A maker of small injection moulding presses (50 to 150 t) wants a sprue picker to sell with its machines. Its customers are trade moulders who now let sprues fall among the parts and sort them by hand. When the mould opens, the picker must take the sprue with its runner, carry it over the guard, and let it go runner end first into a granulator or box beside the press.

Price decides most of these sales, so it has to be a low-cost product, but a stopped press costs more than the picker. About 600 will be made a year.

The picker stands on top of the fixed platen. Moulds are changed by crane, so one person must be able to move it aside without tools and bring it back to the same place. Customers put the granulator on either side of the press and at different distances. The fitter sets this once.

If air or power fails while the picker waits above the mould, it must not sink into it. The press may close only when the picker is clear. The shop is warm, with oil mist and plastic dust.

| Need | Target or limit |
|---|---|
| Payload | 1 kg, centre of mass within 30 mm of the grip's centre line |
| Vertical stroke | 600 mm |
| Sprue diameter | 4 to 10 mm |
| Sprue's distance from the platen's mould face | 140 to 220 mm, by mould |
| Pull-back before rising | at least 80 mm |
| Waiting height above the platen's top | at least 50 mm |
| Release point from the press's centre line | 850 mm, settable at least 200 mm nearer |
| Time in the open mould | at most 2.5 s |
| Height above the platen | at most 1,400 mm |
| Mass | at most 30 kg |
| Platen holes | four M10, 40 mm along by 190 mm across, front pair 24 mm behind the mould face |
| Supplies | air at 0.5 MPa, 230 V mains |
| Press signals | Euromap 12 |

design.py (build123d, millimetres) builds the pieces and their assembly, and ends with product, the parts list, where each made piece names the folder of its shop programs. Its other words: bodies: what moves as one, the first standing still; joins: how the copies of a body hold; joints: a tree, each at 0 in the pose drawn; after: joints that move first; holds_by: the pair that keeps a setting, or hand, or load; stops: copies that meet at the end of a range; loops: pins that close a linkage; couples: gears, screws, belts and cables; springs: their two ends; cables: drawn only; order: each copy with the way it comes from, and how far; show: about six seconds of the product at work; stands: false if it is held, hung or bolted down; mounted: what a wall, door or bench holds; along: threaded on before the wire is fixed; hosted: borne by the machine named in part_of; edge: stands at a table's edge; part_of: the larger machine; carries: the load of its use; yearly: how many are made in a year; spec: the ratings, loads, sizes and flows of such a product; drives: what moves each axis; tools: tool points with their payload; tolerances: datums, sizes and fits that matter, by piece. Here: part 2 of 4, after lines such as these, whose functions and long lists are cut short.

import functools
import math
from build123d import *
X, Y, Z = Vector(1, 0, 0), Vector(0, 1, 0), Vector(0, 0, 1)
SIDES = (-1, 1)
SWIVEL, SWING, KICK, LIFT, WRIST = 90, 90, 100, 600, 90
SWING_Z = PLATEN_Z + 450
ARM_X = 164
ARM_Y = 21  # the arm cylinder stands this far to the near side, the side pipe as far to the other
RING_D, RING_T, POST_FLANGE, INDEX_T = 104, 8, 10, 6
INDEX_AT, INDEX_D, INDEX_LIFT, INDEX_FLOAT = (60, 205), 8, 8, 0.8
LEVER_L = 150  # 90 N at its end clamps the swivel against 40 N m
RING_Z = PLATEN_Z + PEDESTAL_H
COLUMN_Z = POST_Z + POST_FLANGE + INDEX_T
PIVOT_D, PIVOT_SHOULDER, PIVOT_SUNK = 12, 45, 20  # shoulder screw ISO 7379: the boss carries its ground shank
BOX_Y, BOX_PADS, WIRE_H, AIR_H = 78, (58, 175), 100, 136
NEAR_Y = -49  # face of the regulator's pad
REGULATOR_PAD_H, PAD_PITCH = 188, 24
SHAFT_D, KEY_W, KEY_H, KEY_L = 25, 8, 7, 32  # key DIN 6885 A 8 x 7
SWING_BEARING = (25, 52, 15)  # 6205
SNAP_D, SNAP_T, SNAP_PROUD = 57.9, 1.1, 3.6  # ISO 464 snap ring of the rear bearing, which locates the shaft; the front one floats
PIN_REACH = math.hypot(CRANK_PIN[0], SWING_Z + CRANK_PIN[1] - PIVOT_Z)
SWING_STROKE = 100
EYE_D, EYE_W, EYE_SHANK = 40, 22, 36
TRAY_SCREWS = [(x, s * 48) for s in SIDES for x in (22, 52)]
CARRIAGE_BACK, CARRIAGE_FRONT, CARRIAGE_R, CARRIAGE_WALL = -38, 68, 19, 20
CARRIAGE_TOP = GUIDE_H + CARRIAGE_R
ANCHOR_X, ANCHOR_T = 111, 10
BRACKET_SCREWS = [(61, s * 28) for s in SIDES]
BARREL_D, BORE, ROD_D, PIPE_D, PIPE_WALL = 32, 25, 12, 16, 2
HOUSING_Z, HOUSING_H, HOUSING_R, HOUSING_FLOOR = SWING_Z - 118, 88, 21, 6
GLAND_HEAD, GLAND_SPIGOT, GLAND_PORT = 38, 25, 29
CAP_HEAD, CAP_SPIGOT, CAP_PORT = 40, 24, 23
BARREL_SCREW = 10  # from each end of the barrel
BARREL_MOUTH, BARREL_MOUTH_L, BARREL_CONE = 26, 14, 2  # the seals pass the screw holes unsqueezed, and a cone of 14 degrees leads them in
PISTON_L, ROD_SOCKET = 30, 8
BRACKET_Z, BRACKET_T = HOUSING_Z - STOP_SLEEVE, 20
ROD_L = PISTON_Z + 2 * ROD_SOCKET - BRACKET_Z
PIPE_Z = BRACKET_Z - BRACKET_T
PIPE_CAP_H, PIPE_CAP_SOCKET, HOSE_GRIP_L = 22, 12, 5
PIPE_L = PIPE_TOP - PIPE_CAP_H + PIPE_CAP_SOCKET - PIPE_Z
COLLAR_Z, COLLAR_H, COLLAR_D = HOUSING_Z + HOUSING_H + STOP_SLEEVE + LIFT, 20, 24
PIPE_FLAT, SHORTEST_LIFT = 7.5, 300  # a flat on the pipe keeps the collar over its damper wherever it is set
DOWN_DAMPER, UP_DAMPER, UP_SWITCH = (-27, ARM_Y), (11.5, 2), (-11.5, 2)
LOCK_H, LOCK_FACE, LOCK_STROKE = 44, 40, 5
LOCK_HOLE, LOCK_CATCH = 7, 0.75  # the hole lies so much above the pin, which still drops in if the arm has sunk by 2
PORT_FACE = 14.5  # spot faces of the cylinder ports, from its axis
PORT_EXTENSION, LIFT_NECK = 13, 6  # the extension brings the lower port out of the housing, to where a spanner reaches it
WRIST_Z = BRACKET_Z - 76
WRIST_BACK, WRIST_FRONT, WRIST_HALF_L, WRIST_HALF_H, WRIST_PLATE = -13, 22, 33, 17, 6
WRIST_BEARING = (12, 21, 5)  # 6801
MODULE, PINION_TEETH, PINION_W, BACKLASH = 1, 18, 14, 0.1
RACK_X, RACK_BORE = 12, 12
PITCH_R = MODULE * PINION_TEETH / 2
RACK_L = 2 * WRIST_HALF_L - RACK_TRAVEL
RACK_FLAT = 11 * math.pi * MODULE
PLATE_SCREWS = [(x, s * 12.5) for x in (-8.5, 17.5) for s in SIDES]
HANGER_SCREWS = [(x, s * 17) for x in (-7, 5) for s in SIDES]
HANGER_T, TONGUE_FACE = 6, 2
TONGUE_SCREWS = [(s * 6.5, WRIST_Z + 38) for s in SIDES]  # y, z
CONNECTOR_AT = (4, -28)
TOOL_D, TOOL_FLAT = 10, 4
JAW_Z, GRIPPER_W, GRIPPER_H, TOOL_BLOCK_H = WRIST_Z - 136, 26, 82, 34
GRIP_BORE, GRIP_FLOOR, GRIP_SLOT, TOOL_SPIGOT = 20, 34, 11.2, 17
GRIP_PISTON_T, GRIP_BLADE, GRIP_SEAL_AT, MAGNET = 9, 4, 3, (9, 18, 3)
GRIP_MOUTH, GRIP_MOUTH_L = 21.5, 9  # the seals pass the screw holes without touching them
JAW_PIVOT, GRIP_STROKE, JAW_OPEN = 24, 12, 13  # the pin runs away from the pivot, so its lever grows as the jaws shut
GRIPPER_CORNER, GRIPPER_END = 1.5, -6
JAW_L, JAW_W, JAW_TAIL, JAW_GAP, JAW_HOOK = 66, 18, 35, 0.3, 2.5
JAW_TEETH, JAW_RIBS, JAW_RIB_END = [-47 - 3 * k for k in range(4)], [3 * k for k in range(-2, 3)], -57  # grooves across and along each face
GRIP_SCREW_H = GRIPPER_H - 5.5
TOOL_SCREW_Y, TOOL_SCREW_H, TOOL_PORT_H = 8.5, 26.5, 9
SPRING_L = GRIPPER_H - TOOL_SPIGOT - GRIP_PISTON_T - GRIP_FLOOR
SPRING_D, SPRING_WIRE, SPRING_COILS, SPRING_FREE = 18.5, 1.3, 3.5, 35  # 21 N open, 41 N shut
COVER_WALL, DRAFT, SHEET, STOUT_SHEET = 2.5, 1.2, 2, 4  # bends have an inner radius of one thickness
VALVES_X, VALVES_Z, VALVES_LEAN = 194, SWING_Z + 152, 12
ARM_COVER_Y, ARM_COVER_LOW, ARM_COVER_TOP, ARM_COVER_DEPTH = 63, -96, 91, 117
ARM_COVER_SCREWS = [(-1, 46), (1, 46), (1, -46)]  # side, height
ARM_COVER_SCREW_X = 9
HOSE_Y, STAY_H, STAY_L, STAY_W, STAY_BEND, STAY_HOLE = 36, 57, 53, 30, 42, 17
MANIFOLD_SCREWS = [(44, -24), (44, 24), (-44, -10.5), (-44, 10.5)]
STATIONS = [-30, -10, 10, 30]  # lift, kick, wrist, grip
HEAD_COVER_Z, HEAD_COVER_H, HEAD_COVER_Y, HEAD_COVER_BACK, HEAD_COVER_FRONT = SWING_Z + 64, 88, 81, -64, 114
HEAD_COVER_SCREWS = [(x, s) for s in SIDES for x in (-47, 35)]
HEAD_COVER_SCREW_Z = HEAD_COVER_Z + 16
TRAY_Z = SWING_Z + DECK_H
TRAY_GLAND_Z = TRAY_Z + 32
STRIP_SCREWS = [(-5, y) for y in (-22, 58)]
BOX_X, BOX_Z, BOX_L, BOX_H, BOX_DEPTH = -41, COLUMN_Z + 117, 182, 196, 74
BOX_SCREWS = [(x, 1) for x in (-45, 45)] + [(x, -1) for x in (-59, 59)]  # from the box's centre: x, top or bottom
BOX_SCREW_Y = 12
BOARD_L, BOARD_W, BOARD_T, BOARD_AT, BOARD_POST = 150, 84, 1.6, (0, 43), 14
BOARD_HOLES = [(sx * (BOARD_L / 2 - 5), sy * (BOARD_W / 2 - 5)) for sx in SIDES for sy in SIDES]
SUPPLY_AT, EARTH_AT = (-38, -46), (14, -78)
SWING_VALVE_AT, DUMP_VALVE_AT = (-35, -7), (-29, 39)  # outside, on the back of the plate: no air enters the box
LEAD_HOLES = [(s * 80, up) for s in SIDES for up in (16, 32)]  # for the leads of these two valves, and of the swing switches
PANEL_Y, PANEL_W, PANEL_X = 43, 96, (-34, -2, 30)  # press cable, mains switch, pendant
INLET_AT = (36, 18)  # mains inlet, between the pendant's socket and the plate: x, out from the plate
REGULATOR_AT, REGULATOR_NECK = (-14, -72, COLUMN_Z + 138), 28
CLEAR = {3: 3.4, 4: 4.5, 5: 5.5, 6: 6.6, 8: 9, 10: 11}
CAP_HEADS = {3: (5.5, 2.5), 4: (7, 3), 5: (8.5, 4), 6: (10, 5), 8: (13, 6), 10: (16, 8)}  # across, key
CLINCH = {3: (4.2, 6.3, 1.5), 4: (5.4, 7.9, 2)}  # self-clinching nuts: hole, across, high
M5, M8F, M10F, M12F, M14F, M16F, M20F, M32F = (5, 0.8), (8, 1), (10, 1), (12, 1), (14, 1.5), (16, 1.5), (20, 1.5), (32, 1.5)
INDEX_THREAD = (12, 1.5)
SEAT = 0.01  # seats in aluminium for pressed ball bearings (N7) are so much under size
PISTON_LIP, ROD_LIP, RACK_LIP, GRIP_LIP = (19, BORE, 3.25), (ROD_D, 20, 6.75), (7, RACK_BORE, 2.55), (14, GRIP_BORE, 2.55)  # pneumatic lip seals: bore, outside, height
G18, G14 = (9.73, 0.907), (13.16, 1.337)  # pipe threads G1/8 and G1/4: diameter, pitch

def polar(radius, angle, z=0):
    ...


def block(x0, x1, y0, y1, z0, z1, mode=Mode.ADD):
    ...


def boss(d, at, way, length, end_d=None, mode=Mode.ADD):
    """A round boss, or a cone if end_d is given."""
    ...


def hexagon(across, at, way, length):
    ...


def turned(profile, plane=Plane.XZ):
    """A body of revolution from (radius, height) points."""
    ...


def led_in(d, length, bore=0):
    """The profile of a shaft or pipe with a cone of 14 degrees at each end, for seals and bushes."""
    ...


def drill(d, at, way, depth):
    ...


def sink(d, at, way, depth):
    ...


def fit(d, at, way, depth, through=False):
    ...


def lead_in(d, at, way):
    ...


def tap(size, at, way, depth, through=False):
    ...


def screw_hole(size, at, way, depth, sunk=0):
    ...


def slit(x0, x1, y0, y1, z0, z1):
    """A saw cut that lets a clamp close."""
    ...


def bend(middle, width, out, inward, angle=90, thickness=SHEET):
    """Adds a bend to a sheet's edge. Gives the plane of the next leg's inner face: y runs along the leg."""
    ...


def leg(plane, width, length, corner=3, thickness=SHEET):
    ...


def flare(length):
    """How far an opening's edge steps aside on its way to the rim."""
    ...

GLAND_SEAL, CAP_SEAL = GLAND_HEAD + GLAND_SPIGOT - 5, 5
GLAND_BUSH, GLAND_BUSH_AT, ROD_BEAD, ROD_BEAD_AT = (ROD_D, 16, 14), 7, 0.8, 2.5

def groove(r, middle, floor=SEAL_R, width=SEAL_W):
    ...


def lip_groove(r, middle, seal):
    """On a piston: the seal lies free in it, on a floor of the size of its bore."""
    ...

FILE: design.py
def make_gland():
    """The rod seal, with its wiper, is pushed in from below after the rod, and is changed there; its bead snaps into a shallow groove."""
    head, r, top, bush, seal = BARREL_D / 2, BORE / 2 - 0.1, GLAND_HEAD + GLAND_SPIGOT, GLAND_BUSH[1] / 2, ROD_LIP[1] / 2
    low, high = GLAND_BUSH_AT, GLAND_BUSH_AT + GLAND_BUSH[2]
    with BuildPart() as part:
        outside = [(head - 0.6, 0), (head, 0.6), (head, GLAND_HEAD), (r, GLAND_HEAD), *groove(r, GLAND_SEAL), (r, top - 1), (r - 0.6, top)]
        inside = [(7.5, top), (7.5, high + 3), (6.5, high + 2), (6.5, high), (bush, high), (bush, low + 0.5), (8.5, low), (seal, low), *groove(seal, ROD_BEAD_AT, seal + ROD_BEAD, 2)[::-1], (seal, 0.5), (seal + 0.5, 0)]
        turned(outside + inside)
        sink(16, (BARREL_D / 2, 0, GLAND_PORT), -X, BARREL_D / 2 - PORT_FACE)
        tap(G18, (PORT_FACE, 0, GLAND_PORT), -X, 9.5, through=True)
    return part.part


def make_top_cap():
    head, r, top = BARREL_D / 2, BORE / 2 - 0.1, CAP_SPIGOT + CAP_HEAD
    neck, step = BARREL_MOUTH / 2 - 0.05, CAP_SPIGOT - BARREL_MOUTH_L + 0.5
    with BuildPart() as part:
        turned([(0, 0), (r - 0.6, 0), (r, 1), *groove(r, CAP_SEAL), (r, step - 1.5), (neck, step), (neck, CAP_SPIGOT), (head - 0.4, CAP_SPIGOT), (head, CAP_SPIGOT + 0.4), (head, top - 1), (head - 1, top), (0, top)])
        sink(16, (head, 0, CAP_SPIGOT + CAP_PORT), -X, head - PORT_FACE)
        tap(G18, (PORT_FACE, 0, CAP_SPIGOT + CAP_PORT), -X, 9)
        drill(5, (6, 0, 0), Z, CAP_SPIGOT + CAP_PORT)
        for s in SIDES:
            tap(5, (0, s * neck, CAP_SPIGOT - BARREL_SCREW), -s * Y, 8.5)
    return part.part


PISTON_SEALS, WEAR_RING = (5, PISTON_L - 5), (22, 8)


def make_lift_piston():
    r = BORE / 2 - 0.2
    with BuildPart() as part:
        outside = [(r - 0.5, 0), (r, 0.5), *lip_groove(r, PISTON_SEALS[0], PISTON_LIP), *groove(r, PISTON_L / 2, WEAR_RING[0] / 2, WEAR_RING[1] + 0.2), *lip_groove(r, PISTON_SEALS[1], PISTON_LIP), (r, PISTON_L - 0.5), (r - 0.5, PISTON_L)]
        inside = [(5.75, PISTON_L), (5.75, PISTON_L - 9), (3.3, PISTON_L - 9), (3.3, ROD_SOCKET), (6.02, ROD_SOCKET), (6.02, 0.5), (6.52, 0)]
        turned(outside + inside)
    return part.part


def make_piston_rod():
    with BuildPart() as part:
        turned(led_in(ROD_D, ROD_L))
        tap(6, (0, 0, 0), Z, 16)
        tap(6, (0, 0, ROD_L), -Z, 16)
    return part.part


PIPE_FLAT_ENDS = (COLLAR_Z - PIPE_Z - LIFT + SHORTEST_LIFT, COLLAR_Z - PIPE_Z + COLLAR_H)


def make_side_pipe():
    with BuildPart() as part:
        turned(led_in(PIPE_D, PIPE_L, PIPE_D - 2 * PIPE_WALL))
        drill(LOCK_HOLE, (0, PIPE_D / 2, HOUSING_Z + LOCK_H + LOCK_CATCH - PIPE_Z), -Y, 4)  # the lock pin drops in here
        block(-PIPE_D / 2, PIPE_D / 2, PIPE_FLAT, PIPE_D, *PIPE_FLAT_ENDS, Mode.SUBTRACT)
    return part.part


def make_pipe_cap():
    """Knurled; it holds a rubber sleeve that grips the hose."""
    floor = PIPE_CAP_SOCKET + HOSE_GRIP_L
    with BuildPart() as part:
        turned([(8.55, 0), (11, 0), (12, 1), (12, PIPE_CAP_H - 3), (9, PIPE_CAP_H), (6.25, PIPE_CAP_H), (6.25, floor), (8.05, floor), (8.05, 0.5)])
        tap(4, (0, 12, PIPE_CAP_SOCKET / 2), -Y, 5, through=True)
    return part.part


COLLAR_SCREW_X = -17


def make_stop_collar():
    reach = DOWN_DAMPER[0] - 7
    with BuildPart() as part:
        with BuildSketch() as outline:
            Circle(COLLAR_D / 2)
            Rectangle(-reach, 16, align=(Align.MAX, Align.CENTER))
            fillet(outline.vertices().filter_by(lambda v: reach + 1 < v.X < -1), 5.5)
        extrude(amount=COLLAR_H)
        fit(PIPE_D + 0.03, (0, 0, COLLAR_H), -Z, COLLAR_H, through=True)
        slit(reach, -6, -0.75, 0.75, 0, COLLAR_H)
        drill(CLEAR[5], (COLLAR_SCREW_X, 8, COLLAR_H / 2), -Y, 8)
        tap(5, (COLLAR_SCREW_X, 0, COLLAR_H / 2), -Y, 8, through=True)
        tap(5, (0, COLLAR_D / 2, COLLAR_H / 2), -Y, 5, through=True)  # a set screw, locked just clear of the pipe's flat, is the key
    return part.part


# ---------------------------------------------------------------- wrist


TONGUE_L = BRACKET_Z - WRIST_Z - WRIST_HALF_H - HANGER_T
PIPE_PINCH_Y = ARM_Y + 14


def make_wrist_bracket():
    with BuildPart() as part:
        with BuildSketch(Plane.YZ) as outline:
            Polygon((-34, 0), (-34, -BRACKET_T), (-12, -BRACKET_T), (-12, -TONGUE_L), (12, -TONGUE_L), (12, -BRACKET_T), (42, -BRACKET_T), (42, 0), align=None)
        extrude(amount=16, both=True)
        block(TONGUE_FACE, 16, -13, 13, -TONGUE_L, -BRACKET_T, Mode.SUBTRACT)
        fit(ROD_D + 0.03, (0, -ARM_Y, 0), -Z, ROD_SOCKET)
        drill(CLEAR[6], (0, -ARM_Y, 0), -Z, BRACKET_T)
        fit(PIPE_D + 0.03, (0, ARM_Y, 0), -Z, BRACKET_T, through=True)
        slit(-0.75, 0.75, ARM_Y + 6, 42, -BRACKET_T, 0)
        screw_hole(5, (16, PIPE_PINCH_Y, -BRACKET_T / 2), -X, 16, sunk=6)
        tap(5, (0, PIPE_PINCH_Y, -BRACKET_T / 2), -X, 16, through=True)
        for y, z in TONGUE_SCREWS:
            tap(5, (TONGUE_FACE, y, z - BRACKET_Z), -X, 16 + TONGUE_FACE, through=True)
    return part.part


def make_wrist_hanger():
    """Its foot is the lid over the upper bearing."""
    with BuildPart() as part:
        block(WRIST_BACK, 16, -22, 22, 0, HANGER_T)
        fillet(part.edges().filter_by(Axis.Z), 2)
        block(TONGUE_FACE, TONGUE_FACE + 9, -12.5, 12.5, HANGER_T, 30)
        sink(17, (0, 0, 0), Z, 1)
        for at in HANGER_SCREWS:
            drill(CLEAR[4], (*at, HANGER_T), -Z, HANGER_T)
        for y, z in TONGUE_SCREWS:
            screw_hole(5, (TONGUE_FACE + 9, y, z - WRIST_Z - WRIST_HALF_H), -X, 9, sunk=5)
    return part.part


WRIST_LIP, PLATE_SEAL = 2, 1.15


def make_wrist_body():
    with BuildPart() as part:
        block(WRIST_BACK, WRIST_FRONT, -WRIST_HALF_L, WRIST_HALF_L, -WRIST_HALF_H, WRIST_HALF_H)
        drill(18, (0, 0, WRIST_HALF_H), -Z, 2 * WRIST_HALF_H)
        fit(WRIST_BEARING[1] - SEAT, (0, 0, WRIST_HALF_H), -Z, 2 * WRIST_HALF_H - WRIST_LIP)
        for s in SIDES:
            sink(16, (RACK_X, s * WRIST_HALF_L, 0), -s * Y, PLATE_SEAL)
            for x, z in PLATE_SCREWS:
                tap(3, (x, s * WRIST_HALF_L, z), -s * Y, 7.5)
        fit(RACK_BORE, (RACK_X, WRIST_HALF_L - PLATE_SEAL, 0), -Y, 2 * WRIST_HALF_L - PLATE_SEAL, through=True)
        lead_in(RACK_BORE, (RACK_X, PLATE_SEAL - WRIST_HALF_L, 0), Y)
        for at in HANGER_SCREWS:
            tap(4, (*at, WRIST_HALF_H), -Z, 7.5)
        tap(3, (*CONNECTOR_AT, WRIST_HALF_H), -Z, 6.5)
    return part.part


def make_wrist_plate():
    with BuildPart() as part:
        block(WRIST_BACK, WRIST_FRONT, 0, WRIST_PLATE, -WRIST_HALF_H, WRIST_HALF_H)
        for x, z in PLATE_SCREWS:
            screw_hole(3, (x, WRIST_PLATE, z), -Y, WRIST_PLATE, sunk=2)
        tap(5, (RACK_X, WRIST_PLATE, 0), -Y, WRIST_PLATE, through=True)
        sink(9, (RACK_X, 0, 0), Y, 0.5)  # lets the air under the piston at its stop
    return part.part


RACK_SEAL, RACK_PITCH_X = RACK_L / 2 - 4, PITCH_R - RACK_X
RACK_GAPS = [k * math.pi * MODULE for k in range(-4, 5)]


def make_rack_piston():
    r, end, lean = RACK_BORE / 2 - 0.03, RACK_L / 2, math.tan(math.radians(20))
    with BuildPart() as part:
        turned([(0, -end), (r - 0.5, -end), (r, 0.5 - end), *lip_groove(r, -RACK_SEAL, RACK_LIP), *lip_groove(r, RACK_SEAL, RACK_LIP), (r, end - 0.5), (r - 0.5, end), (0, end)])
        block(-r - 1, RACK_PITCH_X - MODULE, -r, r, -RACK_FLAT / 2, RACK_FLAT / 2, Mode.SUBTRACT)
        half = math.pi * MODULE / 4 + BACKLASH / 2
        with BuildSketch(Plane.XZ):
            with Locations([(RACK_PITCH_X, z) for z in RACK_GAPS]):
                tip, root = -1.1 * MODULE, 1.25 * MODULE
                Polygon((tip, tip * lean - half), (root, root * lean - half), (root, half - root * lean), (tip, half - tip * lean), align=None)
        extrude(amount=r + 1, both=True, mode=Mode.SUBTRACT)
    return part.part


def tooth_gap():
    """One gap between involute teeth, about the x axis."""
    base, root, tip = PITCH_R * math.cos(math.radians(20)), PITCH_R - 1.25 * MODULE, PITCH_R + 1.3 * MODULE
    involute = lambda r: math.tan(math.acos(base / r)) - math.acos(base / r)
    half = lambda r: math.degrees(math.pi / 2 / PINION_TEETH + BACKLASH / 2 / PITCH_R + involute(r) - involute(PITCH_R))
    radii = [base + (tip - base) * k / 5 for k in range(6)]
    with BuildSketch() as gap:
        with BuildLine():
            for s in SIDES:
                Spline(*[polar(r, s * half(r)) for r in radii])
                Line(polar(root, s * half(base)), polar(base, s * half(base)))
            Line(polar(root, half(base)), polar(root, -half(base)))
            Line(polar(tip, half(tip)), polar(tip, -half(tip)))
        make_face()
    return gap.sketch


TOOL_TOP = JAW_Z + GRIPPER_H + TOOL_BLOCK_H - WRIST_Z
PINION_END = TOOL_TOP - 15
PINION_PHASE = 180 / PINION_TEETH - WRIST / 2


def make_pinion():
    """The wrist turns the runner downward as the arm swings out. For the far side, the gripper is clamped on the second flat and the wrist's tubes change places."""
    r, tool, top, low, w = WRIST_BEARING[0] / 2 + 0.005, TOOL_D / 2 - 0.02, WRIST_HALF_H - WRIST_BEARING[2], WRIST_LIP + WRIST_BEARING[2] - WRIST_HALF_H, PINION_W / 2
    with BuildPart() as part:
        turned([(0, PINION_END), (tool - 0.5, PINION_END), (tool, PINION_END + 0.5), (tool, TOOL_TOP), (r - 0.5, TOOL_TOP), (r, TOOL_TOP + 0.5), (r, low), (7.2, low), (7.2, -w), (PITCH_R + MODULE, -w),
                (PITCH_R + MODULE, w), (7.2, w), (7.2, top), (r, top), (r, WRIST_HALF_H - 0.5), (r - 0.5, WRIST_HALF_H), (0, WRIST_HALF_H)])
        with BuildSketch():
            with PolarLocations(0, PINION_TEETH, start_angle=PINION_PHASE):
                add(tooth_gap())
        extrude(amount=w, both=True, mode=Mode.SUBTRACT)
        block(TOOL_FLAT, 6, -6, 6, PINION_END, TOOL_TOP, Mode.SUBTRACT)
        block(-6, 6, -TOOL_FLAT, -6, PINION_END, TOOL_TOP, Mode.SUBTRACT)
    return part.part


# ---------------------------------------------------------------- gripper


TOOL_SEAL, TOOL_CLAMP_H = 4 - TOOL_SPIGOT, 15


def make_tool_block():
    """Takes the wrist's shaft above, and is the gripper's cylinder head below."""
    r, neck, half, end = GRIP_BORE / 2 - 0.05, GRIP_MOUTH / 2 - 0.05, GRIPPER_W / 2, 0.7 - TOOL_SPIGOT
    with BuildPart() as part:
        stop = [(0, -TOOL_SPIGOT), (3.5, -TOOL_SPIGOT), (3.5, end)]  # leaves the piston's face open to the air
        turned([*stop, (r - 0.5, end), (r, end + 0.7), *groove(r, TOOL_SEAL, 8.5, 2.65), (r, -GRIP_MOUTH_L), (neck, 1 - GRIP_MOUTH_L), (neck, 0), (17.5, 0), (17.5, TOOL_BLOCK_H), (0, TOOL_BLOCK_H)])
        with BuildSketch():
            Rectangle(40, 40)
            Rectangle(GRIPPER_W, GRIPPER_W, mode=Mode.SUBTRACT)
        extrude(amount=TOOL_BLOCK_H, mode=Mode.SUBTRACT)
        fit(TOOL_D, (0, 0, TOOL_BLOCK_H), -Z, 16)
        block(TOOL_FLAT - 0.5, half, -half, half, TOOL_BLOCK_H - TOOL_CLAMP_H - 0.5, TOOL_BLOCK_H, Mode.SUBTRACT)
        for s in SIDES:
            tap(4, (TOOL_FLAT - 0.5, s * TOOL_SCREW_Y, TOOL_SCREW_H), -X, 9)
            tap(4, (s * neck, 0, GRIP_SCREW_H - GRIPPER_H), -s * X, 7)
        tap(5, (0, half, TOOL_PORT_H), -Y, 6.5)
        drill(3, (0, 5.5, -TOOL_SPIGOT), Z, TOOL_SPIGOT + TOOL_PORT_H)
    return part.part


def make_tool_clamp():
    with BuildPart() as part:
        block(0, GRIPPER_W / 2 - TOOL_FLAT, -GRIPPER_W / 2, GRIPPER_W / 2, -TOOL_CLAMP_H / 2, TOOL_CLAMP_H / 2)
        for s in SIDES:
            screw_hole(4, (GRIPPER_W / 2 - TOOL_FLAT, s * TOOL_SCREW_Y, 0), -X, GRIPPER_W / 2 - TOOL_FLAT, sunk=4.5)
    return part.part


SWITCH_SCREW = (9, GRIP_FLOOR - 8)  # x and height on the far face


def make_gripper_body():
    half = GRIPPER_W / 2
    with BuildPart() as part:
        block(-half, half, -half, half, GRIPPER_END, GRIPPER_H)
        fillet(part.edges().filter_by(Axis.Z), GRIPPER_CORNER)
        block(-GRIP_SLOT / 2, GRIP_SLOT / 2, -half, half, GRIPPER_END, GRIP_FLOOR - 4, Mode.SUBTRACT)
        sink(GRIP_MOUTH, (0, 0, GRIPPER_H), -Z, GRIP_MOUTH_L)
        fit(GRIP_BORE, (0, 0, GRIPPER_H - GRIP_MOUTH_L), -Z, GRIPPER_H - GRIP_MOUTH_L - GRIP_FLOOR)
        fit(8, (0, 0, GRIP_FLOOR), -Z, 4, through=True)
        fit(3.97, (half, 0, JAW_PIVOT), -X, GRIPPER_W, through=True)
        drill(4, (half, 0, GRIP_STROKE), -X, GRIPPER_W)  # the drive pin is pressed in through here
        drill(2, (-half, 0, GRIP_FLOOR + 3), X, 4)  # vent of the spring's room
        for s in SIDES:
            drill(CLEAR[4], (s * half, 0, GRIP_SCREW_H), -s * X, 4)
        tap(3, (SWITCH_SCREW[0], half, SWITCH_SCREW[1]), -Y, 7)
    return part.part


GRIP_PISTON_Z = GRIP_FLOOR + SPRING_L
BLADE_TOP, BLADE_SLOT = JAW_PIVOT + GRIP_STROKE + 6, (4.2, GRIP_STROKE + 1)


def make_gripper_piston():
    r, top, end = GRIP_BORE / 2 - 0.05, GRIP_PISTON_T, GRIP_STROKE - 5 - GRIP_PISTON_Z
    spigot, seat = MAGNET[0] / 2 - 0.05, GRIP_PISTON_T - MAGNET[2]
    with BuildPart() as part:
        turned([(0, end), (3.47, end), (3.97, end + 0.5), (3.97, 0), (r - 0.5, 0), (r, 0.5), *lip_groove(r, GRIP_SEAL_AT, GRIP_LIP), (r, seat - 0.3), (r - 0.3, seat), (spigot, seat), (spigot, top - 0.5), (spigot - 0.5, top), (0, top)])
        for s in SIDES:
            block(s * GRIP_BLADE / 2, s * 5, -5, 5, end, BLADE_TOP - GRIP_PISTON_Z, Mode.SUBTRACT)
        with BuildSketch(Plane.YZ):  # passes the jaws' pivot
            with Locations((0, JAW_PIVOT + BLADE_SLOT[1] / 2 - 0.2 - GRIP_PISTON_Z)):
                SlotCenterToCenter(BLADE_SLOT[1], BLADE_SLOT[0], rotation=90)
        extrude(amount=GRIP_BLADE, both=True, mode=Mode.SUBTRACT)
        fit(2.98, (GRIP_BLADE / 2, 0, GRIP_STROKE - GRIP_PISTON_Z), -X, GRIP_BLADE, through=True)
    return part.part


JAW_SLOT = (polar(JAW_PIVOT - GRIP_STROKE, -90 - JAW_OPEN), Vector(0, -JAW_PIVOT))


def make_jaw():
    """Drawn shut, about its pivot. The tail lies on one side of the piston's blade, the finger on the other side of the sprue.
    Half the tip is a hook that closes behind the sprue, the other half makes room for the second jaw's hook.
    At 0.5 MPa each jaw presses with 54 N on a sprue of 3 and 35 N on one of 12, after friction."""
    outer, face, tip, root = GRIP_SLOT / 2 - 0.1, JAW_GAP, -JAW_L, JAW_GAP + 1
    with BuildPart() as part:
        with BuildSketch(Plane.YZ) as outline:
            hollow = [(2.5, -33), (2.5, -38), (face, -44), (face, tip + 4.5)]
            round_ends = [(5, 5), (-5, 5), (-7, -12), (-5, -27)]
            Polygon((face - JAW_HOOK, tip + 2), (face - JAW_HOOK, tip), (5, tip), (8, -40), (8, -JAW_TAIL), *round_ends, *hollow, align=None)
            fillet(outline.vertices().filter_by(lambda v: (v.X, v.Y) in (hollow[0], hollow[1], hollow[3])), 5.2)
            fillet(outline.vertices().filter_by(lambda v: (v.X, v.Y) in round_ends), 4.5)
        extrude(amount=JAW_W / 2, both=True)
        block(outer, JAW_W, -20, 20, -JAW_TAIL, 10, Mode.SUBTRACT)
        block(-JAW_W, GRIP_BLADE / 2 + 0.1, -20, 20, -JAW_TAIL, 10, Mode.SUBTRACT)
        with BuildSketch(Plane.YZ.offset(0.1)) as room:
            Polygon((-3, tip - 1), (3, tip - 1), (3, tip + 3), (face - 0.5, tip + 9), (-3, tip + 9), align=None)
            fillet(room.vertices().filter_by(lambda v: (v.X, v.Y) == (3, tip + 3)), 5.2)
        extrude(amount=JAW_W, dir=-X, mode=Mode.SUBTRACT)
        with BuildSketch(Plane.YZ):
            way = JAW_SLOT[1] - JAW_SLOT[0]
            with Locations((JAW_SLOT[0] + JAW_SLOT[1]) / 2):
                SlotCenterToCenter(way.length + 1.2, 3.1, rotation=math.degrees(math.atan2(way.Y, way.X)))
        extrude(amount=outer, mode=Mode.SUBTRACT)
        with BuildSketch(Plane.YZ):  # crossed grooves leave teeth that bite both ways
            with Locations([(root, z) for z in JAW_TEETH]):
                Polygon((-1.5, -1.5), (0, 0), (-1.5, 1.5), align=None)
        extrude(amount=JAW_W, both=True, mode=Mode.SUBTRACT)
        with BuildSketch(Plane.XY.offset(JAW_RIB_END)):
            with Locations([(x, root) for x in JAW_RIBS]):
                Polygon((-1.4, -1.4), (1.4, -1.4), (0, 0), align=None)
        extrude(amount=-40 - JAW_RIB_END, mode=Mode.SUBTRACT)
        for x in JAW_RIBS:
            boss(2.7, (x, root - 1.4, JAW_RIB_END), Y, 1.3, 0.1, Mode.SUBTRACT)
        fit(4.03, (outer, 0, 0), -X, outer, through=True)
    return part.part


def make_gripper_spring():
    with BuildPart() as part:
        turned([(SPRING_D / 2 - SPRING_WIRE, 0), (SPRING_D / 2, 0), (SPRING_D / 2, SPRING_L), (SPRING_D / 2 - SPRING_WIRE, SPRING_L)])
    return part.part


# ---------------------------------------------------------------- sheet metal


LEAN = math.radians(VALVES_LEAN)
VALVES = Pos(VALVES_X, 0, VALVES_Z) * Rot(0, -VALVES_LEAN, 0)
BRACKET_LOW = (SWING_Z + CARRIAGE_TOP + STOUT_SHEET * (2 - math.sin(LEAN)) - VALVES_Z) / math.cos(LEAN)
TAB_Y = ARM_COVER_Y - COVER_WALL - 0.5  # outer face of the tabs that the cover is screwed to
STAY_ANGLE = math.radians(STAY_BEND)
STAY_WAY, STAY_UP = Vector(math.cos(STAY_ANGLE), 0, -math.sin(STAY_ANGLE)), Vector(math.sin(STAY_ANGLE), 0, math.cos(STAY_ANGLE))
RELIEF_AT = Vector(STOUT_SHEET + STAY_L, HOSE_Y, STAY_H) + STAY_UP * 2 * STOUT_SHEET + STAY_WAY * STAY_HOLE
CABLE_HOLE = (38, -60)


def make_valve_bracket():
    t = STOUT_SHEET
    edge, stay = TAB_Y - 2 * t, [HOSE_Y + s * STAY_W / 2 for s in SIDES]
    with BuildPart() as part:
        with BuildSketch(Plane.YZ) as upright:
            Polygon((-44, BRACKET_LOW), (44, BRACKET_LOW), (edge - 2, -76), (edge - 2, -52), (edge, -52), (edge, -40), (edge - 2, -40), (edge - 2, 40), (edge, 40), (edge, 52), (stay[1], 52), (stay[1], STAY_H),
                    (stay[0], STAY_H), (stay[0], 36), (-42, 36), (-42, 52), (-edge, 52), (-edge, 40), (2 - edge, 40), (2 - edge, -76), align=None)
            with Locations((-17, -65)):
                RectangleRounded(44, 54, 4, mode=Mode.SUBTRACT)
            with Locations(CABLE_HOLE):
                Circle(6, mode=Mode.SUBTRACT)
        extrude(amount=-t)
        foot = bend((0, 0, BRACKET_LOW), 88, -Z, X, 90 - VALVES_LEAN, t)
        leg(foot, 88, 15, 3, t)
        for x, y in BRACKET_SCREWS:
            at = (VALVES.inverse() * Pos(ARM_X + x, y, SWING_Z + CARRIAGE_TOP + t)).position
            drill(CLEAR[5], at, -foot.z_dir, t)
        for side, z in ARM_COVER_SCREWS:
            leg(bend((0, side * edge, z), 12, side * Y, X, 90, t), 12, 12, 3, t)
            tap(4, (ARM_COVER_SCREW_X, side * TAB_Y, z), -side * Y, t, through=True)
        arm = bend((0, HOSE_Y, STAY_H), STAY_W, Z, X, 90, t)
        leg(arm, STAY_W, STAY_L, 0, t)
        leg(bend(arm.from_local_coords((0, STAY_L)), STAY_W, X, -Z, STAY_BEND, t), STAY_W, STAY_HOLE + STAY_W / 2, 12, t)
        drill(20.5, RELIEF_AT, -STAY_UP, t)
        for y, z in MANIFOLD_SCREWS:
            tap(4, (0, y, z), -X, t, through=True)
    return part.part


TRAY_BACK, TRAY_Y = HEAD_COVER_BACK + 2, HEAD_COVER_Y - COVER_WALL - 0.5


def make_head_tray():
    back, edge = TRAY_BACK + 2 * SHEET, TRAY_Y - 2 * SHEET
    with BuildPart() as part:
        with BuildSketch():
            half = [(back, edge - 4), (back + 3, edge - 4), (back + 3, edge), (43, edge), (43, edge - 4), (62, edge - 12)]
            Polygon(*[(x, -y) for x, y in half], *half[::-1], align=None)
        extrude(amount=SHEET)
        leg(bend((back, 0, SHEET), 2 * edge - 8, -X, Z), 2 * edge - 8, 72, 18)
        drill(32.5, (TRAY_BACK, 0, TRAY_GLAND_Z - TRAY_Z), X, SHEET)
        for s in SIDES:
            leg(bend(((back + 46) / 2, s * edge, SHEET), 40 - back, s * Y, Z), 40 - back, 15)
        for x, side in HEAD_COVER_SCREWS:
            drill(CLINCH[4][0], (x, side * TRAY_Y, HEAD_COVER_SCREW_Z - TRAY_Z), -side * Y, SHEET)
        for at in TRAY_SCREWS:
            drill(CLEAR[5], (*at, SHEET), -Z, SHEET)
        for at in STRIP_SCREWS:
            drill(CLINCH[3][0], (*at, SHEET), -Z, SHEET)
    return part.part


BOX_FLANGE = BOX_H / 2 - COVER_WALL - 0.5
SUPPLY_SCREWS = [(SUPPLY_AT[0] + s * 27.5, SUPPLY_AT[1]) for s in SIDES]
SWING_VALVE_SCREWS, DUMP_VALVE_SCREWS = [(s * 19, 0) for s in SIDES], [(s * 16, s * 12) for s in SIDES]
WIRE_HOLE = (-BOX_X, COLUMN_Z + WIRE_H - BOX_Z)


def on_box(x, up, out=0):
    """A point of the control box, in the coordinates of its plate and cover."""
    return Vector(x, -up, out)

def make_box_plate():
    """It fills the cover's mouth, with 0.5 of play all round."""
    edge, end = BOX_FLANGE - 2 * SHEET, BOX_L / 2 - COVER_WALL - 0.5
    with BuildPart() as part:
        with BuildSketch():
            RectangleRounded(2 * end, 2 * BOX_FLANGE, 23)
            with Locations([(0, s * (edge + 5)) for s in SIDES]):
                Rectangle(132, 10, mode=Mode.SUBTRACT)
            with GridLocations(132 + SHEET, 2 * (edge + 3), 2, 2):  # reliefs beside the bends
                Rectangle(SHEET, 10, mode=Mode.SUBTRACT)
        extrude(amount=SHEET)
        leg(bend((0, -edge, SHEET), 132, -Y, Z), 132, 15)
        panel = bend((0, edge, SHEET), 132, Y, Z)
        leg(panel, 132, 15)
        with BuildSketch(panel) as tongue:  # it follows the leaning edges of the cover's notch
            half, length = PANEL_W / 2, PANEL_Y + 9
            Polygon((-half - flare(length), 0), (half + flare(length), 0), (half, length), (-half, length), align=None)
            fillet(tongue.vertices().group_by(Axis.Y)[-1], 5)
        extrude(amount=-SHEET)
        for x, side in BOX_SCREWS:
            drill(CLINCH[4][0], on_box(x, side * BOX_FLANGE, BOX_SCREW_Y), side * Y, SHEET)
        for x in PANEL_X[::2]:
            drill(16.5, on_box(x, -BOX_FLANGE, PANEL_Y), -Y, SHEET)
        drill(16.5, on_box(INLET_AT[0], -BOX_FLANGE, INLET_AT[1]), -Y, SHEET)
        block(PANEL_X[1] - 9.6, PANEL_X[1] + 9.6, edge, BOX_H / 2, PANEL_Y - 6.45, PANEL_Y + 6.45, Mode.SUBTRACT)
        for height in BOX_PADS:
            drill(CLEAR[8], on_box(-BOX_X, COLUMN_Z + height - BOX_Z, SHEET), -Z, SHEET)
        drill(28, on_box(*WIRE_HOLE, SHEET), -Z, SHEET)  # wider than the column's bore, so that no line touches its edge
        for at in LEAD_HOLES:
            drill(6, on_box(*at, SHEET), -Z, SHEET)
        for x, y in BOARD_HOLES:
            drill(4.2, on_box(BOARD_AT[0] + x, BOARD_AT[1] + y, SHEET), -Z, SHEET)
        for at in SUPPLY_SCREWS:
            drill(CLEAR[3], on_box(*at, SHEET), -Z, SHEET)
        for middle, screws in ((SWING_VALVE_AT, SWING_VALVE_SCREWS), (DUMP_VALVE_AT, DUMP_VALVE_SCREWS)):
            for x, up in screws:
                drill(CLINCH[3][0], on_box(middle[0] + x, middle[1] + up, SHEET), -Z, SHEET)
        drill(4, on_box(*EARTH_AT, SHEET), -Z, SHEET)
    return part.part


def make_regulator_bracket():
    """From the middle of its pad on the column."""
    x, y, z = REGULATOR_AT[0], REGULATOR_AT[1] - NEAR_Y, REGULATOR_AT[2] + REGULATOR_NECK + SHEET - COLUMN_Z - REGULATOR_PAD_H
    with BuildPart() as part:
        with BuildSketch(Plane.XZ) as upright:
            Polygon((x - 21, z + SHEET), (x + 21, z + SHEET), (x + 21, z + 6), (21, -6), (21, 9), (x - 21, 9), align=None)
            fillet(upright.vertices().group_by(Axis.Y)[-1], 5)
        extrude(amount=SHEET)
        leg(bend((x, -SHEET, z + SHEET), 42, -Z, -Y), 42, 39, 12)
        drill(28.5, (x, y, z), -Z, SHEET)
        for s in SIDES:
            drill(CLEAR[6], (s * PAD_PITCH / 2, -SHEET, 0), Y, SHEET)
    return part.part


def make_control_board():
    with BuildPart() as part:
        with BuildSketch():
            Rectangle(BOARD_L, BOARD_W)
            with Locations(*BOARD_HOLES):
                Circle(1.6, mode=Mode.SUBTRACT)
        extrude(amount=BOARD_T)
    return part.part


# ---------------------------------------------------------------- standard parts


def socket(across, top, depth):
    with BuildSketch(Plane.XY.offset(top)) as key:
        RegularPolygon(across / 2, 6, major_radius=False)
    extrude(key.sketch, -depth, mode=Mode.SUBTRACT)


def shank(d, length):
    return [(0, -length), (d / 2 - 0.4, -length), (d / 2, 0.4 - length), (d / 2, 0)]


@functools.cache
def cap_screw(d, length):
    r, key = CAP_HEADS[d][0] / 2, CAP_HEADS[d][1]
    with BuildPart() as part:
        turned([*shank(d, length), (r, 0), (r, 0.9 * d), (r - 0.1 * d, d), (0, d)])
        socket(key, d, 0.55 * d)
    return part.part


@functools.cache
def button_screw(d, length):
    r, high = {4: 3.8, 5: 4.75, 6: 5.25, 8: 7}[d], 0.55 * d
    with BuildPart() as part:
        turned([*shank(d, length), (r, 0), (r, 0.15 * high), (0.9 * r, 0.4 * high), (0.7 * r, 0.75 * high), (0.42 * r, high), (0, high)])
        socket({4: 2.5, 5: 3, 6: 4, 8: 5}[d], high, 0.6 * high)
    return part.part


@functools.cache
def pan_screw(d, length):
    r, high = {3: (2.8, 2.4), 4: (4, 3.1)}[d]
    with BuildPart() as part:
        turned([*shank(d, length), (r, 0), (r, 0.45 * high), (0.85 * r, 0.8 * high), (0.58 * r, high), (0, high)])
        block(-r / 2, r / 2, -0.4, 0.4, high / 2, high, Mode.SUBTRACT)
        block(-0.4, 0.4, -r / 2, r / 2, high / 2, high, Mode.SUBTRACT)
    return part.part


def countersunk_screw(d, length):
    with BuildPart() as part:
        turned([*shank(d, length)[:3], (d / 2, -0.62 * d), (1.12 * d, 0), (0, 0)])
        socket(4, 0, 2.4)
    return part.part


def set_screw(d, length):
    with BuildPart() as part:
        turned([*shank(d, length), (0, 0)])
        socket(d / 2, 0, 1.6)
    return part.part


def dog_screw(d, length, dog_d, dog_l):
    with BuildPart() as part:
        turned([(0, -length), (dog_d / 2 - 0.2, -length), (dog_d / 2, 0.2 - length), (dog_d / 2, dog_l - length), (d / 2, dog_l - length), (d / 2, 0), (0, 0)])
        socket(d / 2, 0, 1.6)
    return part.part


@functools.cache
def clinch_nut(d):
    shank_d, across, high = CLINCH[d]
    with BuildPart() as part:
        turned([(d / 2, -0.9), (shank_d / 2, -0.9), (shank_d / 2, 0), (across / 2, 0), (across / 2, high), (d / 2, high)])
    return part.part


def ring_nut():
    with BuildPart() as part:
        turned([(10, 0), (15, 0), (16, 1), (16, 6.6), (14, 6.6), (13, 9.6), (10, 9.6)])
        with PolarLocations(16, 4):
            Box(4, 4, 20, mode=Mode.SUBTRACT)
    return part.part


@functools.cache
def nut(d, across, high):
    with BuildPart() as part:
        edge = 0.06 * across
        turned([(d / 2, 0), (across / 2, 0), (across * 0.6, edge), (across * 0.6, high - edge), (across / 2, high), (d / 2, high)])
        with BuildSketch():
            RegularPolygon(across / 2, 6, major_radius=False)
        extrude(amount=high, mode=Mode.INTERSECT)
    return part.part


@functools.cache
def ring(bore, outside, length):
    with BuildPart() as part:
        turned([(bore / 2, 0), (outside / 2, 0), (outside / 2, length), (bore / 2, length)])
    return part.part


def bearing_rings(size):
    """Inner and outer ring."""
    bore, outside, width = size
    between = bore + 0.32 * (outside - bore)
    return ring(bore, between, width), ring(between + 0.5, outside, width)


def snap_ring_outer():
    """The outer ring of the rear swing bearing."""
    with BuildPart() as part:
        add(bearing_rings(SWING_BEARING)[1])
        with Locations((0, 0, SNAP_PROUD - SNAP_T)):
            add(ring(SWING_BEARING[1] - 2, SNAP_D, SNAP_T))
    return part.part


def dowel(d, length):
    with BuildPart() as part:
        turned([(0, 0), (d / 2 - 0.3, 0), (d / 2, 0.3), (d / 2, length - 0.3), (d / 2 - 0.3, length), (0, length)])
    return part.part


@functools.cache
def o_ring(bore, cord):
    with BuildPart() as part:
        Torus((bore + cord) / 2, cord / 2)
    return part.part


@functools.cache
def lip_seal(size):
    """A U-ring about its middle plane, open toward z; its lips are drawn as they spread when free."""
    inner, outer, half = size[0] / 2, size[1] / 2, size[2] / 2
    lip = (outer - inner) / 4
    with BuildPart() as part:
        turned([(inner + 0.1, -half), (outer - 0.3, -half), (outer + 0.2, half), (outer + 0.2 - lip, half), ((inner + outer) / 2, -0.2 * half), (inner - 0.2 + lip, half), (inner - 0.2, half)])
    return part.part


def rod_seal():
    """The sealing lip points up, the wiper down and out through the gland's mouth."""
    inner, outer, high, heel = ROD_LIP[0] / 2, ROD_LIP[1] / 2, ROD_LIP[2], ROD_BEAD_AT - 1
    bead = [(outer + ROD_BEAD - 0.1, heel), (outer + ROD_BEAD - 0.1, heel + 0.8), (outer - 0.1, heel + 2)]
    with BuildPart() as part:
        turned([(inner - 0.15, -1), (inner + 0.6, -1), (inner + 2.2, heel), *bead, (outer + 0.45, high), (outer - 0.7, high), (inner + 2, high - 2.4), (inner + 0.8, high), (inner - 0.2, high), (inner + 0.4, heel + 1)])
    return part.part


def parallel_key():
    with BuildPart() as part:
        with BuildSketch():
            SlotOverall(KEY_L - 0.1, KEY_W - 0.02)
        extrude(amount=KEY_H)
    return part.part


def shoulder_screw():
    with BuildPart() as part:
        r = PIVOT_D / 2 - 0.01
        turned([*shank(10, 16), (r, 0), (r, PIVOT_SHOULDER), (9, PIVOT_SHOULDER), (9, PIVOT_SHOULDER + 8), (8, PIVOT_SHOULDER + 9), (0, PIVOT_SHOULDER + 9)])
        socket(6, PIVOT_SHOULDER + 9, 5)
    return part.part


def clamp_lever():
    with BuildPart() as part:
        turned([*shank(16, 40), (13, 0), (13, 8), (16, 11), (16, 27), (13, 30), (0, 30)])
        with BuildSketch(Plane.XY.offset(17)):
            Polygon((0, -12), (LEVER_L, -8), (LEVER_L, 8), (0, 12), align=None)
            with Locations((LEVER_L, 0)):
                Circle(8)
        extrude(amount=10)
    return part.part


INDEX_REACH = INDEX_T + POST_FLANGE - 1  # the body guides the pin down to the ring


def index_body():
    with BuildPart() as part:
        boss(INDEX_THREAD[0], (0, 0, -INDEX_REACH), Z, INDEX_REACH + 12)
        hexagon(14, (0, 0, 0), Z, 5)
        drill(INDEX_D, (0, 0, -INDEX_REACH), Z, INDEX_REACH + 12)
        drill(10, (0, 0, -6), Z, 2 + INDEX_LIFT)
    return part.part


def index_pin():
    r, tip = INDEX_D / 2 - 0.03, RING_Z + 1 - COLUMN_Z
    with BuildPart() as part:
        turned([(0, tip), (r - 0.8, tip), (r, tip + 1), (r, -6), (4.95, -6), (4.95, -4), (r, -4), (r, 12), (6, 12), (6, 16), (8.5, 19), (8.5, 23), (6.5, 25), (0, 25)])
    return part.part


# ---------------------------------------------------------------- bought pneumatics


def fitting_sizes(thread, tube):
    """Length of the thread, width across the flats, diameter of the body."""
    return (3.5, 8, tube + 4.5) if thread[0] < 6 else (6, 13, tube + 5.5) if thread[0] < 11 else (8, 16, tube + 6)


@functools.cache
def straight_fitting(thread, tube):
    screwed, across, body = fitting_sizes(thread, tube)
    with BuildPart() as part:
        turned([*shank(thread[0], screwed), (body / 2 - 0.4, 0), (body / 2 - 0.4, 16), (body / 2 - 2, 16), (body / 2 - 2, 17.5), (body / 2 - 0.6, 17.5), (body / 2 - 0.6, 19), (0, 19)])
        hexagon(across, (0, 0, 0), Z, 7)
        drill(tube, (0, 0, 19), -Z, 12)
        drill(thread[0] / 2, (0, 0, 19), -Z, 19 + screwed)
    return part.part


def elbow_mouth(thread, tube, neck):
    body = fitting_sizes(thread, tube)[2]
    return Vector(body + 6, 0, neck + 1 + body / 2)


@functools.cache
def elbow_fitting(thread, tube, neck, needle=False):
    """The tube leaves along x. With needle: a speed controller."""
    screwed, across, body = fitting_sizes(thread, tube)
    mouth = elbow_mouth(thread, tube, neck)
    top = mouth.Z + body / 2 + 0.7
    with BuildPart() as part:
        turned([*shank(thread[0], screwed), (across / 2 - 0.3, 0), (across / 2 - 0.3, neck), (body / 2 + 0.5, neck), (body / 2 + 0.5, top - 0.5), (body / 2, top), (0, top)])
        hexagon(across, (0, 0, 0), Z, neck)
        boss(body, (0, 0, mouth.Z), X, mouth.X - 3)
        boss(body - 3, mouth, -X, 4)
        boss(body - 1, mouth, -X, 1.4)
        if needle:
            hexagon(0.6 * body, (0, 0, top), Z, 2.5)
            boss(0.55 * body, (0, 0, top + 2.5), Z, 4.5)
        drill(tube, mouth, -X, 9)
        drill(tube / 2, mouth, -X, mouth.X)
        drill(tube / 2 + 0.4, (0, 0, -screwed), Z, screwed + mouth.Z + tube / 2 - 0.5)
    return part.part


def port_extension():
    with BuildPart() as part:
        turned([*shank(G18[0], 6), (0, 0)])
        hexagon(14, (0, 0, 0), Z, PORT_EXTENSION)
        drill(G18[0], (0, 0, PORT_EXTENSION), -Z, 8)
        drill(5.5, (0, 0, -6), Z, PORT_EXTENSION)
    return part.part


def silencer():
    with BuildPart() as part:
        turned([*shank(G14[0], 8), (8, 0), (8, 6), (10, 6), (10, 60), (8.5, 62), (6, 62), (6, 61), (0, 61)])
        hexagon(18, (0, 0, 0), Z, 6)
        drill(8, (0, 0, -8), Z, 60)
    return part.part


def air_plug():
    with BuildPart() as part:
        turned([*shank(G14[0], 8), (6.5, 0), (6.5, 16), (5, 18), (5, 26), (4, 27), (4, 30), (6, 31), (6, 34), (4, 36), (4, 46), (0, 46)])
        hexagon(15, (0, 0, 0), Z, 14)
        drill(6, (0, 0, -8), Z, 54)
    return part.part


@functools.cache
def damper(thread, length):
    """From the face of its cap; drawn pushed in as far as it goes in use."""
    r = thread[0] / 2
    with BuildPart() as part:
        turned([(0, -length), (r - 1, -length), (r, 1 - length), (r, -5), (2, -5), (2, -4), (r - 1.5, -4), (r - 1.5, -0.6), (r - 2.1, 0), (0, 0)])
    return part.part


DAMPERS = {"Rear damper": (M10F, 52), "Front damper": (M14F, 102), "Down damper": (M14F, 72), "Up damper": (M12F, 64)}
SWING_PORTS, SWING_ROOM, SWING_PISTON, SWING_NOSE, SWING_FLAT = (25, 196), 32, 54, 240, 21
SWING_REEDS = (59, 159)


def swing_barrel():
    with BuildPart() as part:
        turned([(0, 15), (22, 15), (23.2, 16.5), (23.2, 43), (21.6, 45), (20.8, 45), (20.8, 189), (21.6, 189), (23.2, 191), (23.2, 222), (21, 224), (20.5, 230), (19, 231), (16, 231), (16, SWING_NOSE - 1), (15, SWING_NOSE), (0, SWING_NOSE)])
        block(-SWING_FLAT, SWING_FLAT, -SWING_FLAT, SWING_FLAT, 0, SWING_NOSE, Mode.INTERSECT)
        with BuildSketch(Plane.YZ) as eye:
            Polygon((-13, -13), (13, -13), (13, 16), (-13, 16), align=None)
            fillet(eye.vertices().group_by(Axis.Y)[0], 12.5)
        extrude(amount=12, both=True)
        drill(12.04, (-12, 0, 0), X, 24)
        drill(40, (0, 0, SWING_ROOM), Z, SWING_PISTON + SWING_STROKE + 0.1)
        drill(14.06, (0, 0, SWING_NOSE), -Z, 46)
        for z in SWING_PORTS:
            drill(G18[0], (0, SWING_FLAT, z), -Y, 7)
            drill(5, (0, SWING_FLAT, z), -Y, 11)
            drill(3.5, (0, 12.5, z), Z if z < 100 else -Z, 9)
    return part.part


SWING_ROD_END = PIN_REACH - EYE_SHANK + 16


def swing_rod():
    with BuildPart() as part:
        turned([(0, SWING_ROOM), (19.95, SWING_ROOM), (19.95, SWING_ROOM + SWING_PISTON), (7, SWING_ROOM + SWING_PISTON), (7, SWING_ROD_END - 1), (6, SWING_ROD_END), (0, SWING_ROD_END)])
    return part.part


def band_switch():
    with BuildPart() as part:
        block(-4, 4, 20, 28, -7, 7)
        drill(43, (0, 0, -8), Z, 16)
    return part.part


KICK_PORTS, KICK_ROOM, KICK_PISTON, KICK_BODY, KICK_FLAT, KICK_NECK = (10, 146), 20, 18, 156, 12, 13
KICK_ROD_END = ANCHOR_X - ARM_X - CARRIAGE_FRONT


def kick_barrel():
    with BuildPart() as part:
        turned([(0, -13), (9, -13), (10, -12), (10, 0), (14, 0), (14, 24), (10.8, 26), (10.8, 130), (14, 132), (14, KICK_BODY), (10, KICK_BODY), (10, KICK_BODY + 2), (11.5, KICK_BODY + 2), (11.5, KICK_BODY + 11), (10.5, KICK_BODY + 12), (0, KICK_BODY + 12)])
        block(-KICK_FLAT, KICK_FLAT, -KICK_FLAT, KICK_FLAT, -20, 200, Mode.INTERSECT)
        drill(20, (0, 0, KICK_ROOM), Z, KICK_PISTON + KICK)
        drill(8.06, (0, 0, -13), Z, 14 + KICK_ROOM)
        for z in KICK_PORTS:
            drill(G18[0], (KICK_FLAT, 0, z), -X, 7)
            drill(3, (6.2, 0, z), Z if z < 100 else -Z, 11)
    return part.part


def kick_rod():
    with BuildPart() as part:
        turned([(0, KICK_ROD_END), (3.4, KICK_ROD_END), (4, KICK_ROD_END + 0.6), (4, KICK_ROOM + KICK), (9.95, KICK_ROOM + KICK), (9.95, KICK_ROOM + KICK + KICK_PISTON), (0, KICK_ROOM + KICK + KICK_PISTON)])
    return part.part


def lock_barrel():
    with BuildPart() as part:
        turned([*shank(12, 9), (9.5, 0), (9.5, 25), (8.5, 26), (0, 26)])
        boss(9, (0, 0, 4.8), X, 17)
        drill(5.06, (0, 0, -9), Z, 35)
        drill(14, (0, 0, 6), Z, 5 + LOCK_STROKE)
        drill(4, (17, 0, 4.8), -X, 8)
    return part.part


def lock_pin():
    tip = ARM_Y + 5.5 - LOCK_FACE
    with BuildPart() as part:
        turned([(0, tip), (2, tip), (2.5, tip + 0.5), (2.5, 6), (6.95, 6), (6.95, 11), (2.5, 11), (2.5, 27), (5, 27), (5, 31), (0, 31)])
    return part.part


MANIFOLD_T, MANIFOLD_Y, MANIFOLD_H, SUPPLY_X, EXHAUST_H = 30, 50, 34, 18, 21
TOP_PORTS = [(15, -24, 8), (8, 10, 4), (22, 10, 3), (15, 30, 4), (15, 38, 4), (7, -6, 3)]  # x, y, tube: lift, wrist, gripper switch, wrist, grip, release switch
LOW_PORTS = [(9, -28, 8), (8, -16, 6), (8, -7, 6), (20, -1, 4), (20, -20, 3), (20, 44, 7)]  # lift, kick twice, lock, arm switch, control cable
VALVE_T, VALVE_HOLES = 24, (-24, 24)


def manifold():
    with BuildPart() as part:
        block(0, MANIFOLD_T, -MANIFOLD_Y, MANIFOLD_Y, -MANIFOLD_H, MANIFOLD_H)
        for z in (-EXHAUST_H, 0, EXHAUST_H):
            drill(G14[0], (SUPPLY_X, -MANIFOLD_Y, z), Y, 9)
            drill(7, (SUPPLY_X, -MANIFOLD_Y, z), Y, 86)
        for ports, s in ((TOP_PORTS, 1), (LOW_PORTS, -1)):
            for x, y, d in ports:
                drill(d, (x, y, s * MANIFOLD_H), -s * Z, 7)
        for y, z in MANIFOLD_SCREWS:
            screw_hole(4, (MANIFOLD_T, y, z), -X, MANIFOLD_T, sunk=4)
        for y in STATIONS:
            for z in VALVE_HOLES:
                drill(3, (MANIFOLD_T, y, z), -X, 7.5)
    return part.part


def valve():
    with BuildPart() as part:
        block(0, VALVE_T, -9, 9, -30, 32)
        block(2, VALVE_T + 4, -8.5, 8.5, -64, -30)
        fillet(part.edges().filter_by(Axis.Z).group_by(Axis.X)[-1], 2)
        boss(5, (VALVE_T, 0, 0), X, 2)
        for z in VALVE_HOLES:
            drill(3.3, (0, 0, z), X, VALVE_T)
    return part.part


BOX_VALVE_T, BOX_VALVE_PORT = 26, 14
SWING_VALVE_PORTS = (-9, 9)
DUMP_IN, DUMP_OUT, DUMP_ON = (22, -6, BOX_VALVE_PORT), (-6, -18, BOX_VALVE_PORT), (-6, 0, BOX_VALVE_T)


def swing_valve():
    with BuildPart() as part:
        block(-24, 24, -9, 9, 0, BOX_VALVE_T)
        fillet(part.edges().filter_by(Axis.X).group_by(Axis.Z)[-1], 2)
        for s, port in zip(SIDES, SWING_VALVE_PORTS):
            block(s * 24, s * 47, -8.5, 8.5, 2, BOX_VALVE_T + 2)
            boss(8, (s * 12, 9, BOX_VALVE_PORT), Y, 6)
            drill(6, (port, -9, BOX_VALVE_PORT), Y, 7)
        drill(8, (0, 9, BOX_VALVE_PORT), -Y, 7)
        for at in SWING_VALVE_SCREWS:
            drill(3.3, (*at, 0), Z, BOX_VALVE_T)
    return part.part


def dump_valve():
    """Without current it shuts the supply off and vents all that follows it; with current it lets the pressure rise slowly."""
    with BuildPart() as part:
        block(-22, 22, -18, 18, 0, BOX_VALVE_T)
        fillet(part.edges().filter_by(Axis.Z), 2)
        block(-20, 4, 18, 46, 2, BOX_VALVE_T - 2)
        boss(18, (-22, 2, BOX_VALVE_PORT), -X, 14)
        for port, way in ((DUMP_IN, -X), (DUMP_OUT, Y), (DUMP_ON, -Z)):
            drill(8, port, way, 9)
        for at in DUMP_VALVE_SCREWS:
            drill(3.3, (*at, 0), Z, BOX_VALVE_T)
    return part.part


REGULATOR_HALF, GAUGE_FACE = 20, 28


def regulator_body():
    with BuildPart() as part:
        turned([(0, -42), (17, -42), (18, -41), (18, -20), (19.5, -18), (19.5, REGULATOR_NECK - 2), (18, REGULATOR_NECK), (14, REGULATOR_NECK), (14, REGULATOR_NECK + 11), (0, REGULATOR_NECK + 11)])
        with BuildSketch(Plane.XY.offset(-17)):
            RectangleRounded(2 * REGULATOR_HALF, 2 * REGULATOR_HALF, 5)
        extrude(amount=30)
        with BuildSketch(Plane.XY.offset(14)):
            RectangleRounded(2 * REGULATOR_HALF, 2 * REGULATOR_HALF, 5)
        extrude(amount=8)
        for s in SIDES:
            drill(G14[0], (s * REGULATOR_HALF, 0, 0), -s * X, 10)
        drill(7, (-REGULATOR_HALF, 0, 0), X, 2 * REGULATOR_HALF)
        drill(G18[0], (0, -REGULATOR_HALF, -4), Y, 8)
    return part.part


def regulator_knob():
    with BuildPart() as part:
        turned([(0, 0), (13.8, 0), (13.8, 6), (13.2, 23), (11, 26), (0, 26)])
        with BuildSketch(Plane.XY.offset(8)):
            with PolarLocations(14.2, 12):
                Circle(1.6)
        extrude(amount=18, mode=Mode.SUBTRACT)
    return part.part


def regulator_bowl():
    with BuildPart() as part:
        turned([(15.5, 0), (14.5, -28), (11, -35), (5, -37), (5, -48), (0, -48), (0, -34), (10, -32.5), (12.5, -27), (13.5, 0)])
    return part.part


def gauge_case():
    with BuildPart() as part:
        turned([*shank(G18[0], 7), (5.5, 0), (5.5, 6), (19, 6), (21, 8), (21, GAUGE_FACE), (18, GAUGE_FACE), (18, GAUGE_FACE - 3), (0, GAUGE_FACE - 3)])
        hexagon(12, (0, 0, 0), Z, 6)
    return part.part


def gauge_dial():
    with BuildPart() as part:
        boss(36, (0, 0, 0), Z, 1)
        with BuildSketch(Plane.XY.offset(1)):
            with PolarLocations(15, 11, start_angle=-45, angular_range=270, endpoint=True):
                Rectangle(4, 0.8)
        extrude(amount=-0.3, mode=Mode.SUBTRACT)
    return part.part


def gauge_hand():
    with BuildPart() as part:
        with BuildSketch():
            Circle(2.6)
            Polygon((-6, -1), (14, -0.3), (14, 0.3), (-6, 1), align=None)
        extrude(amount=1.2)
    return part.part


# ---------------------------------------------------------------- bought electrics


CONDUIT_D, CONDUIT_GLAND_L, HOSE_D, RELIEF_L = 28, 32, 12, 80


def conduit_gland():
    with BuildPart() as part:
        turned([(12, -11), (16, -11), (16, 0), (20, 0), (20, 7), (18, 7), (18, 11), (20, 12), (20, 24), (17.5, CONDUIT_GLAND_L), (CONDUIT_D / 2 + 0.1, CONDUIT_GLAND_L), (CONDUIT_D / 2 + 0.1, 10), (12, 10)])
        hexagon(40, (0, 0, 0), Z, 6)
        drill(24, (0, 0, 0), Z, 6)
    return part.part


def strain_relief():
    ribs = [p for k in range(6) for z, r in [(27 + 8.4 * k, 10.2 - 0.35 * k)] for p in ((r, z), (7, z), (7, z + 2.6), (r - 0.1, z + 2.6))]
    with BuildPart() as part:
        turned([(HOSE_D / 2 + 0.1, -9), (10, -9), (10, 0), (9, 0), (9, 8), (10.8, 8), *ribs, (8, RELIEF_L), (HOSE_D / 2 + 0.1, RELIEF_L)])
        hexagon(24, (0, 0, 0), Z, 5)
        drill(HOSE_D + 0.2, (0, 0, 0), Z, 5)
    return part.part


def cable_gland():
    with BuildPart() as part:
        turned([(0, -8), (8, -8), (8, 0), (7.6, 0), (7.6, 5.5), (10.6, 5.5), (10.6, 19), (7.6, 25), (0, 25)])
        hexagon(19, (0, 0, 0), Z, 3.5)
        drill(10, (0, 0, -8), Z, 33)
    return part.part


def pendant_socket():
    with BuildPart() as part:
        turned([(0, -10), (8, -10), (8, 0), (10, 0), (10, 2.5), (9, 2.5), (9, 12), (7, 12), (7, 4), (0, 4)])
        block(-1, 1, 5.5, 7.5, 4, 11)
    return part.part


def mains_inlet():
    with BuildPart() as part:
        turned([(0, -10), (8, -10), (8, 0), (11, 0), (11, 3), (9.5, 3), (9.5, 15), (7.5, 15), (7.5, 4), (0, 4)])
        for angle in (90, 210, 330):
            boss(2, polar(4, angle, 3), Z, 10)
    return part.part


def rocker_switch():
    with BuildPart() as part:
        block(-9.5, 9.5, -6.35, 6.35, -11, 0)
        block(-10.5, 10.5, -7.5, 7.5, 0, 2)
        with BuildSketch(Plane.XZ):
            Polygon((-8.3, 2), (8.3, 2), (8.3, 5), (0, 3.2), (-8.3, 3), align=None)
        extrude(amount=5, both=True)
        for s in SIDES:
            block(s * 3.1, s * 3.9, -2.4, 2.4, -17, -11)
    return part.part
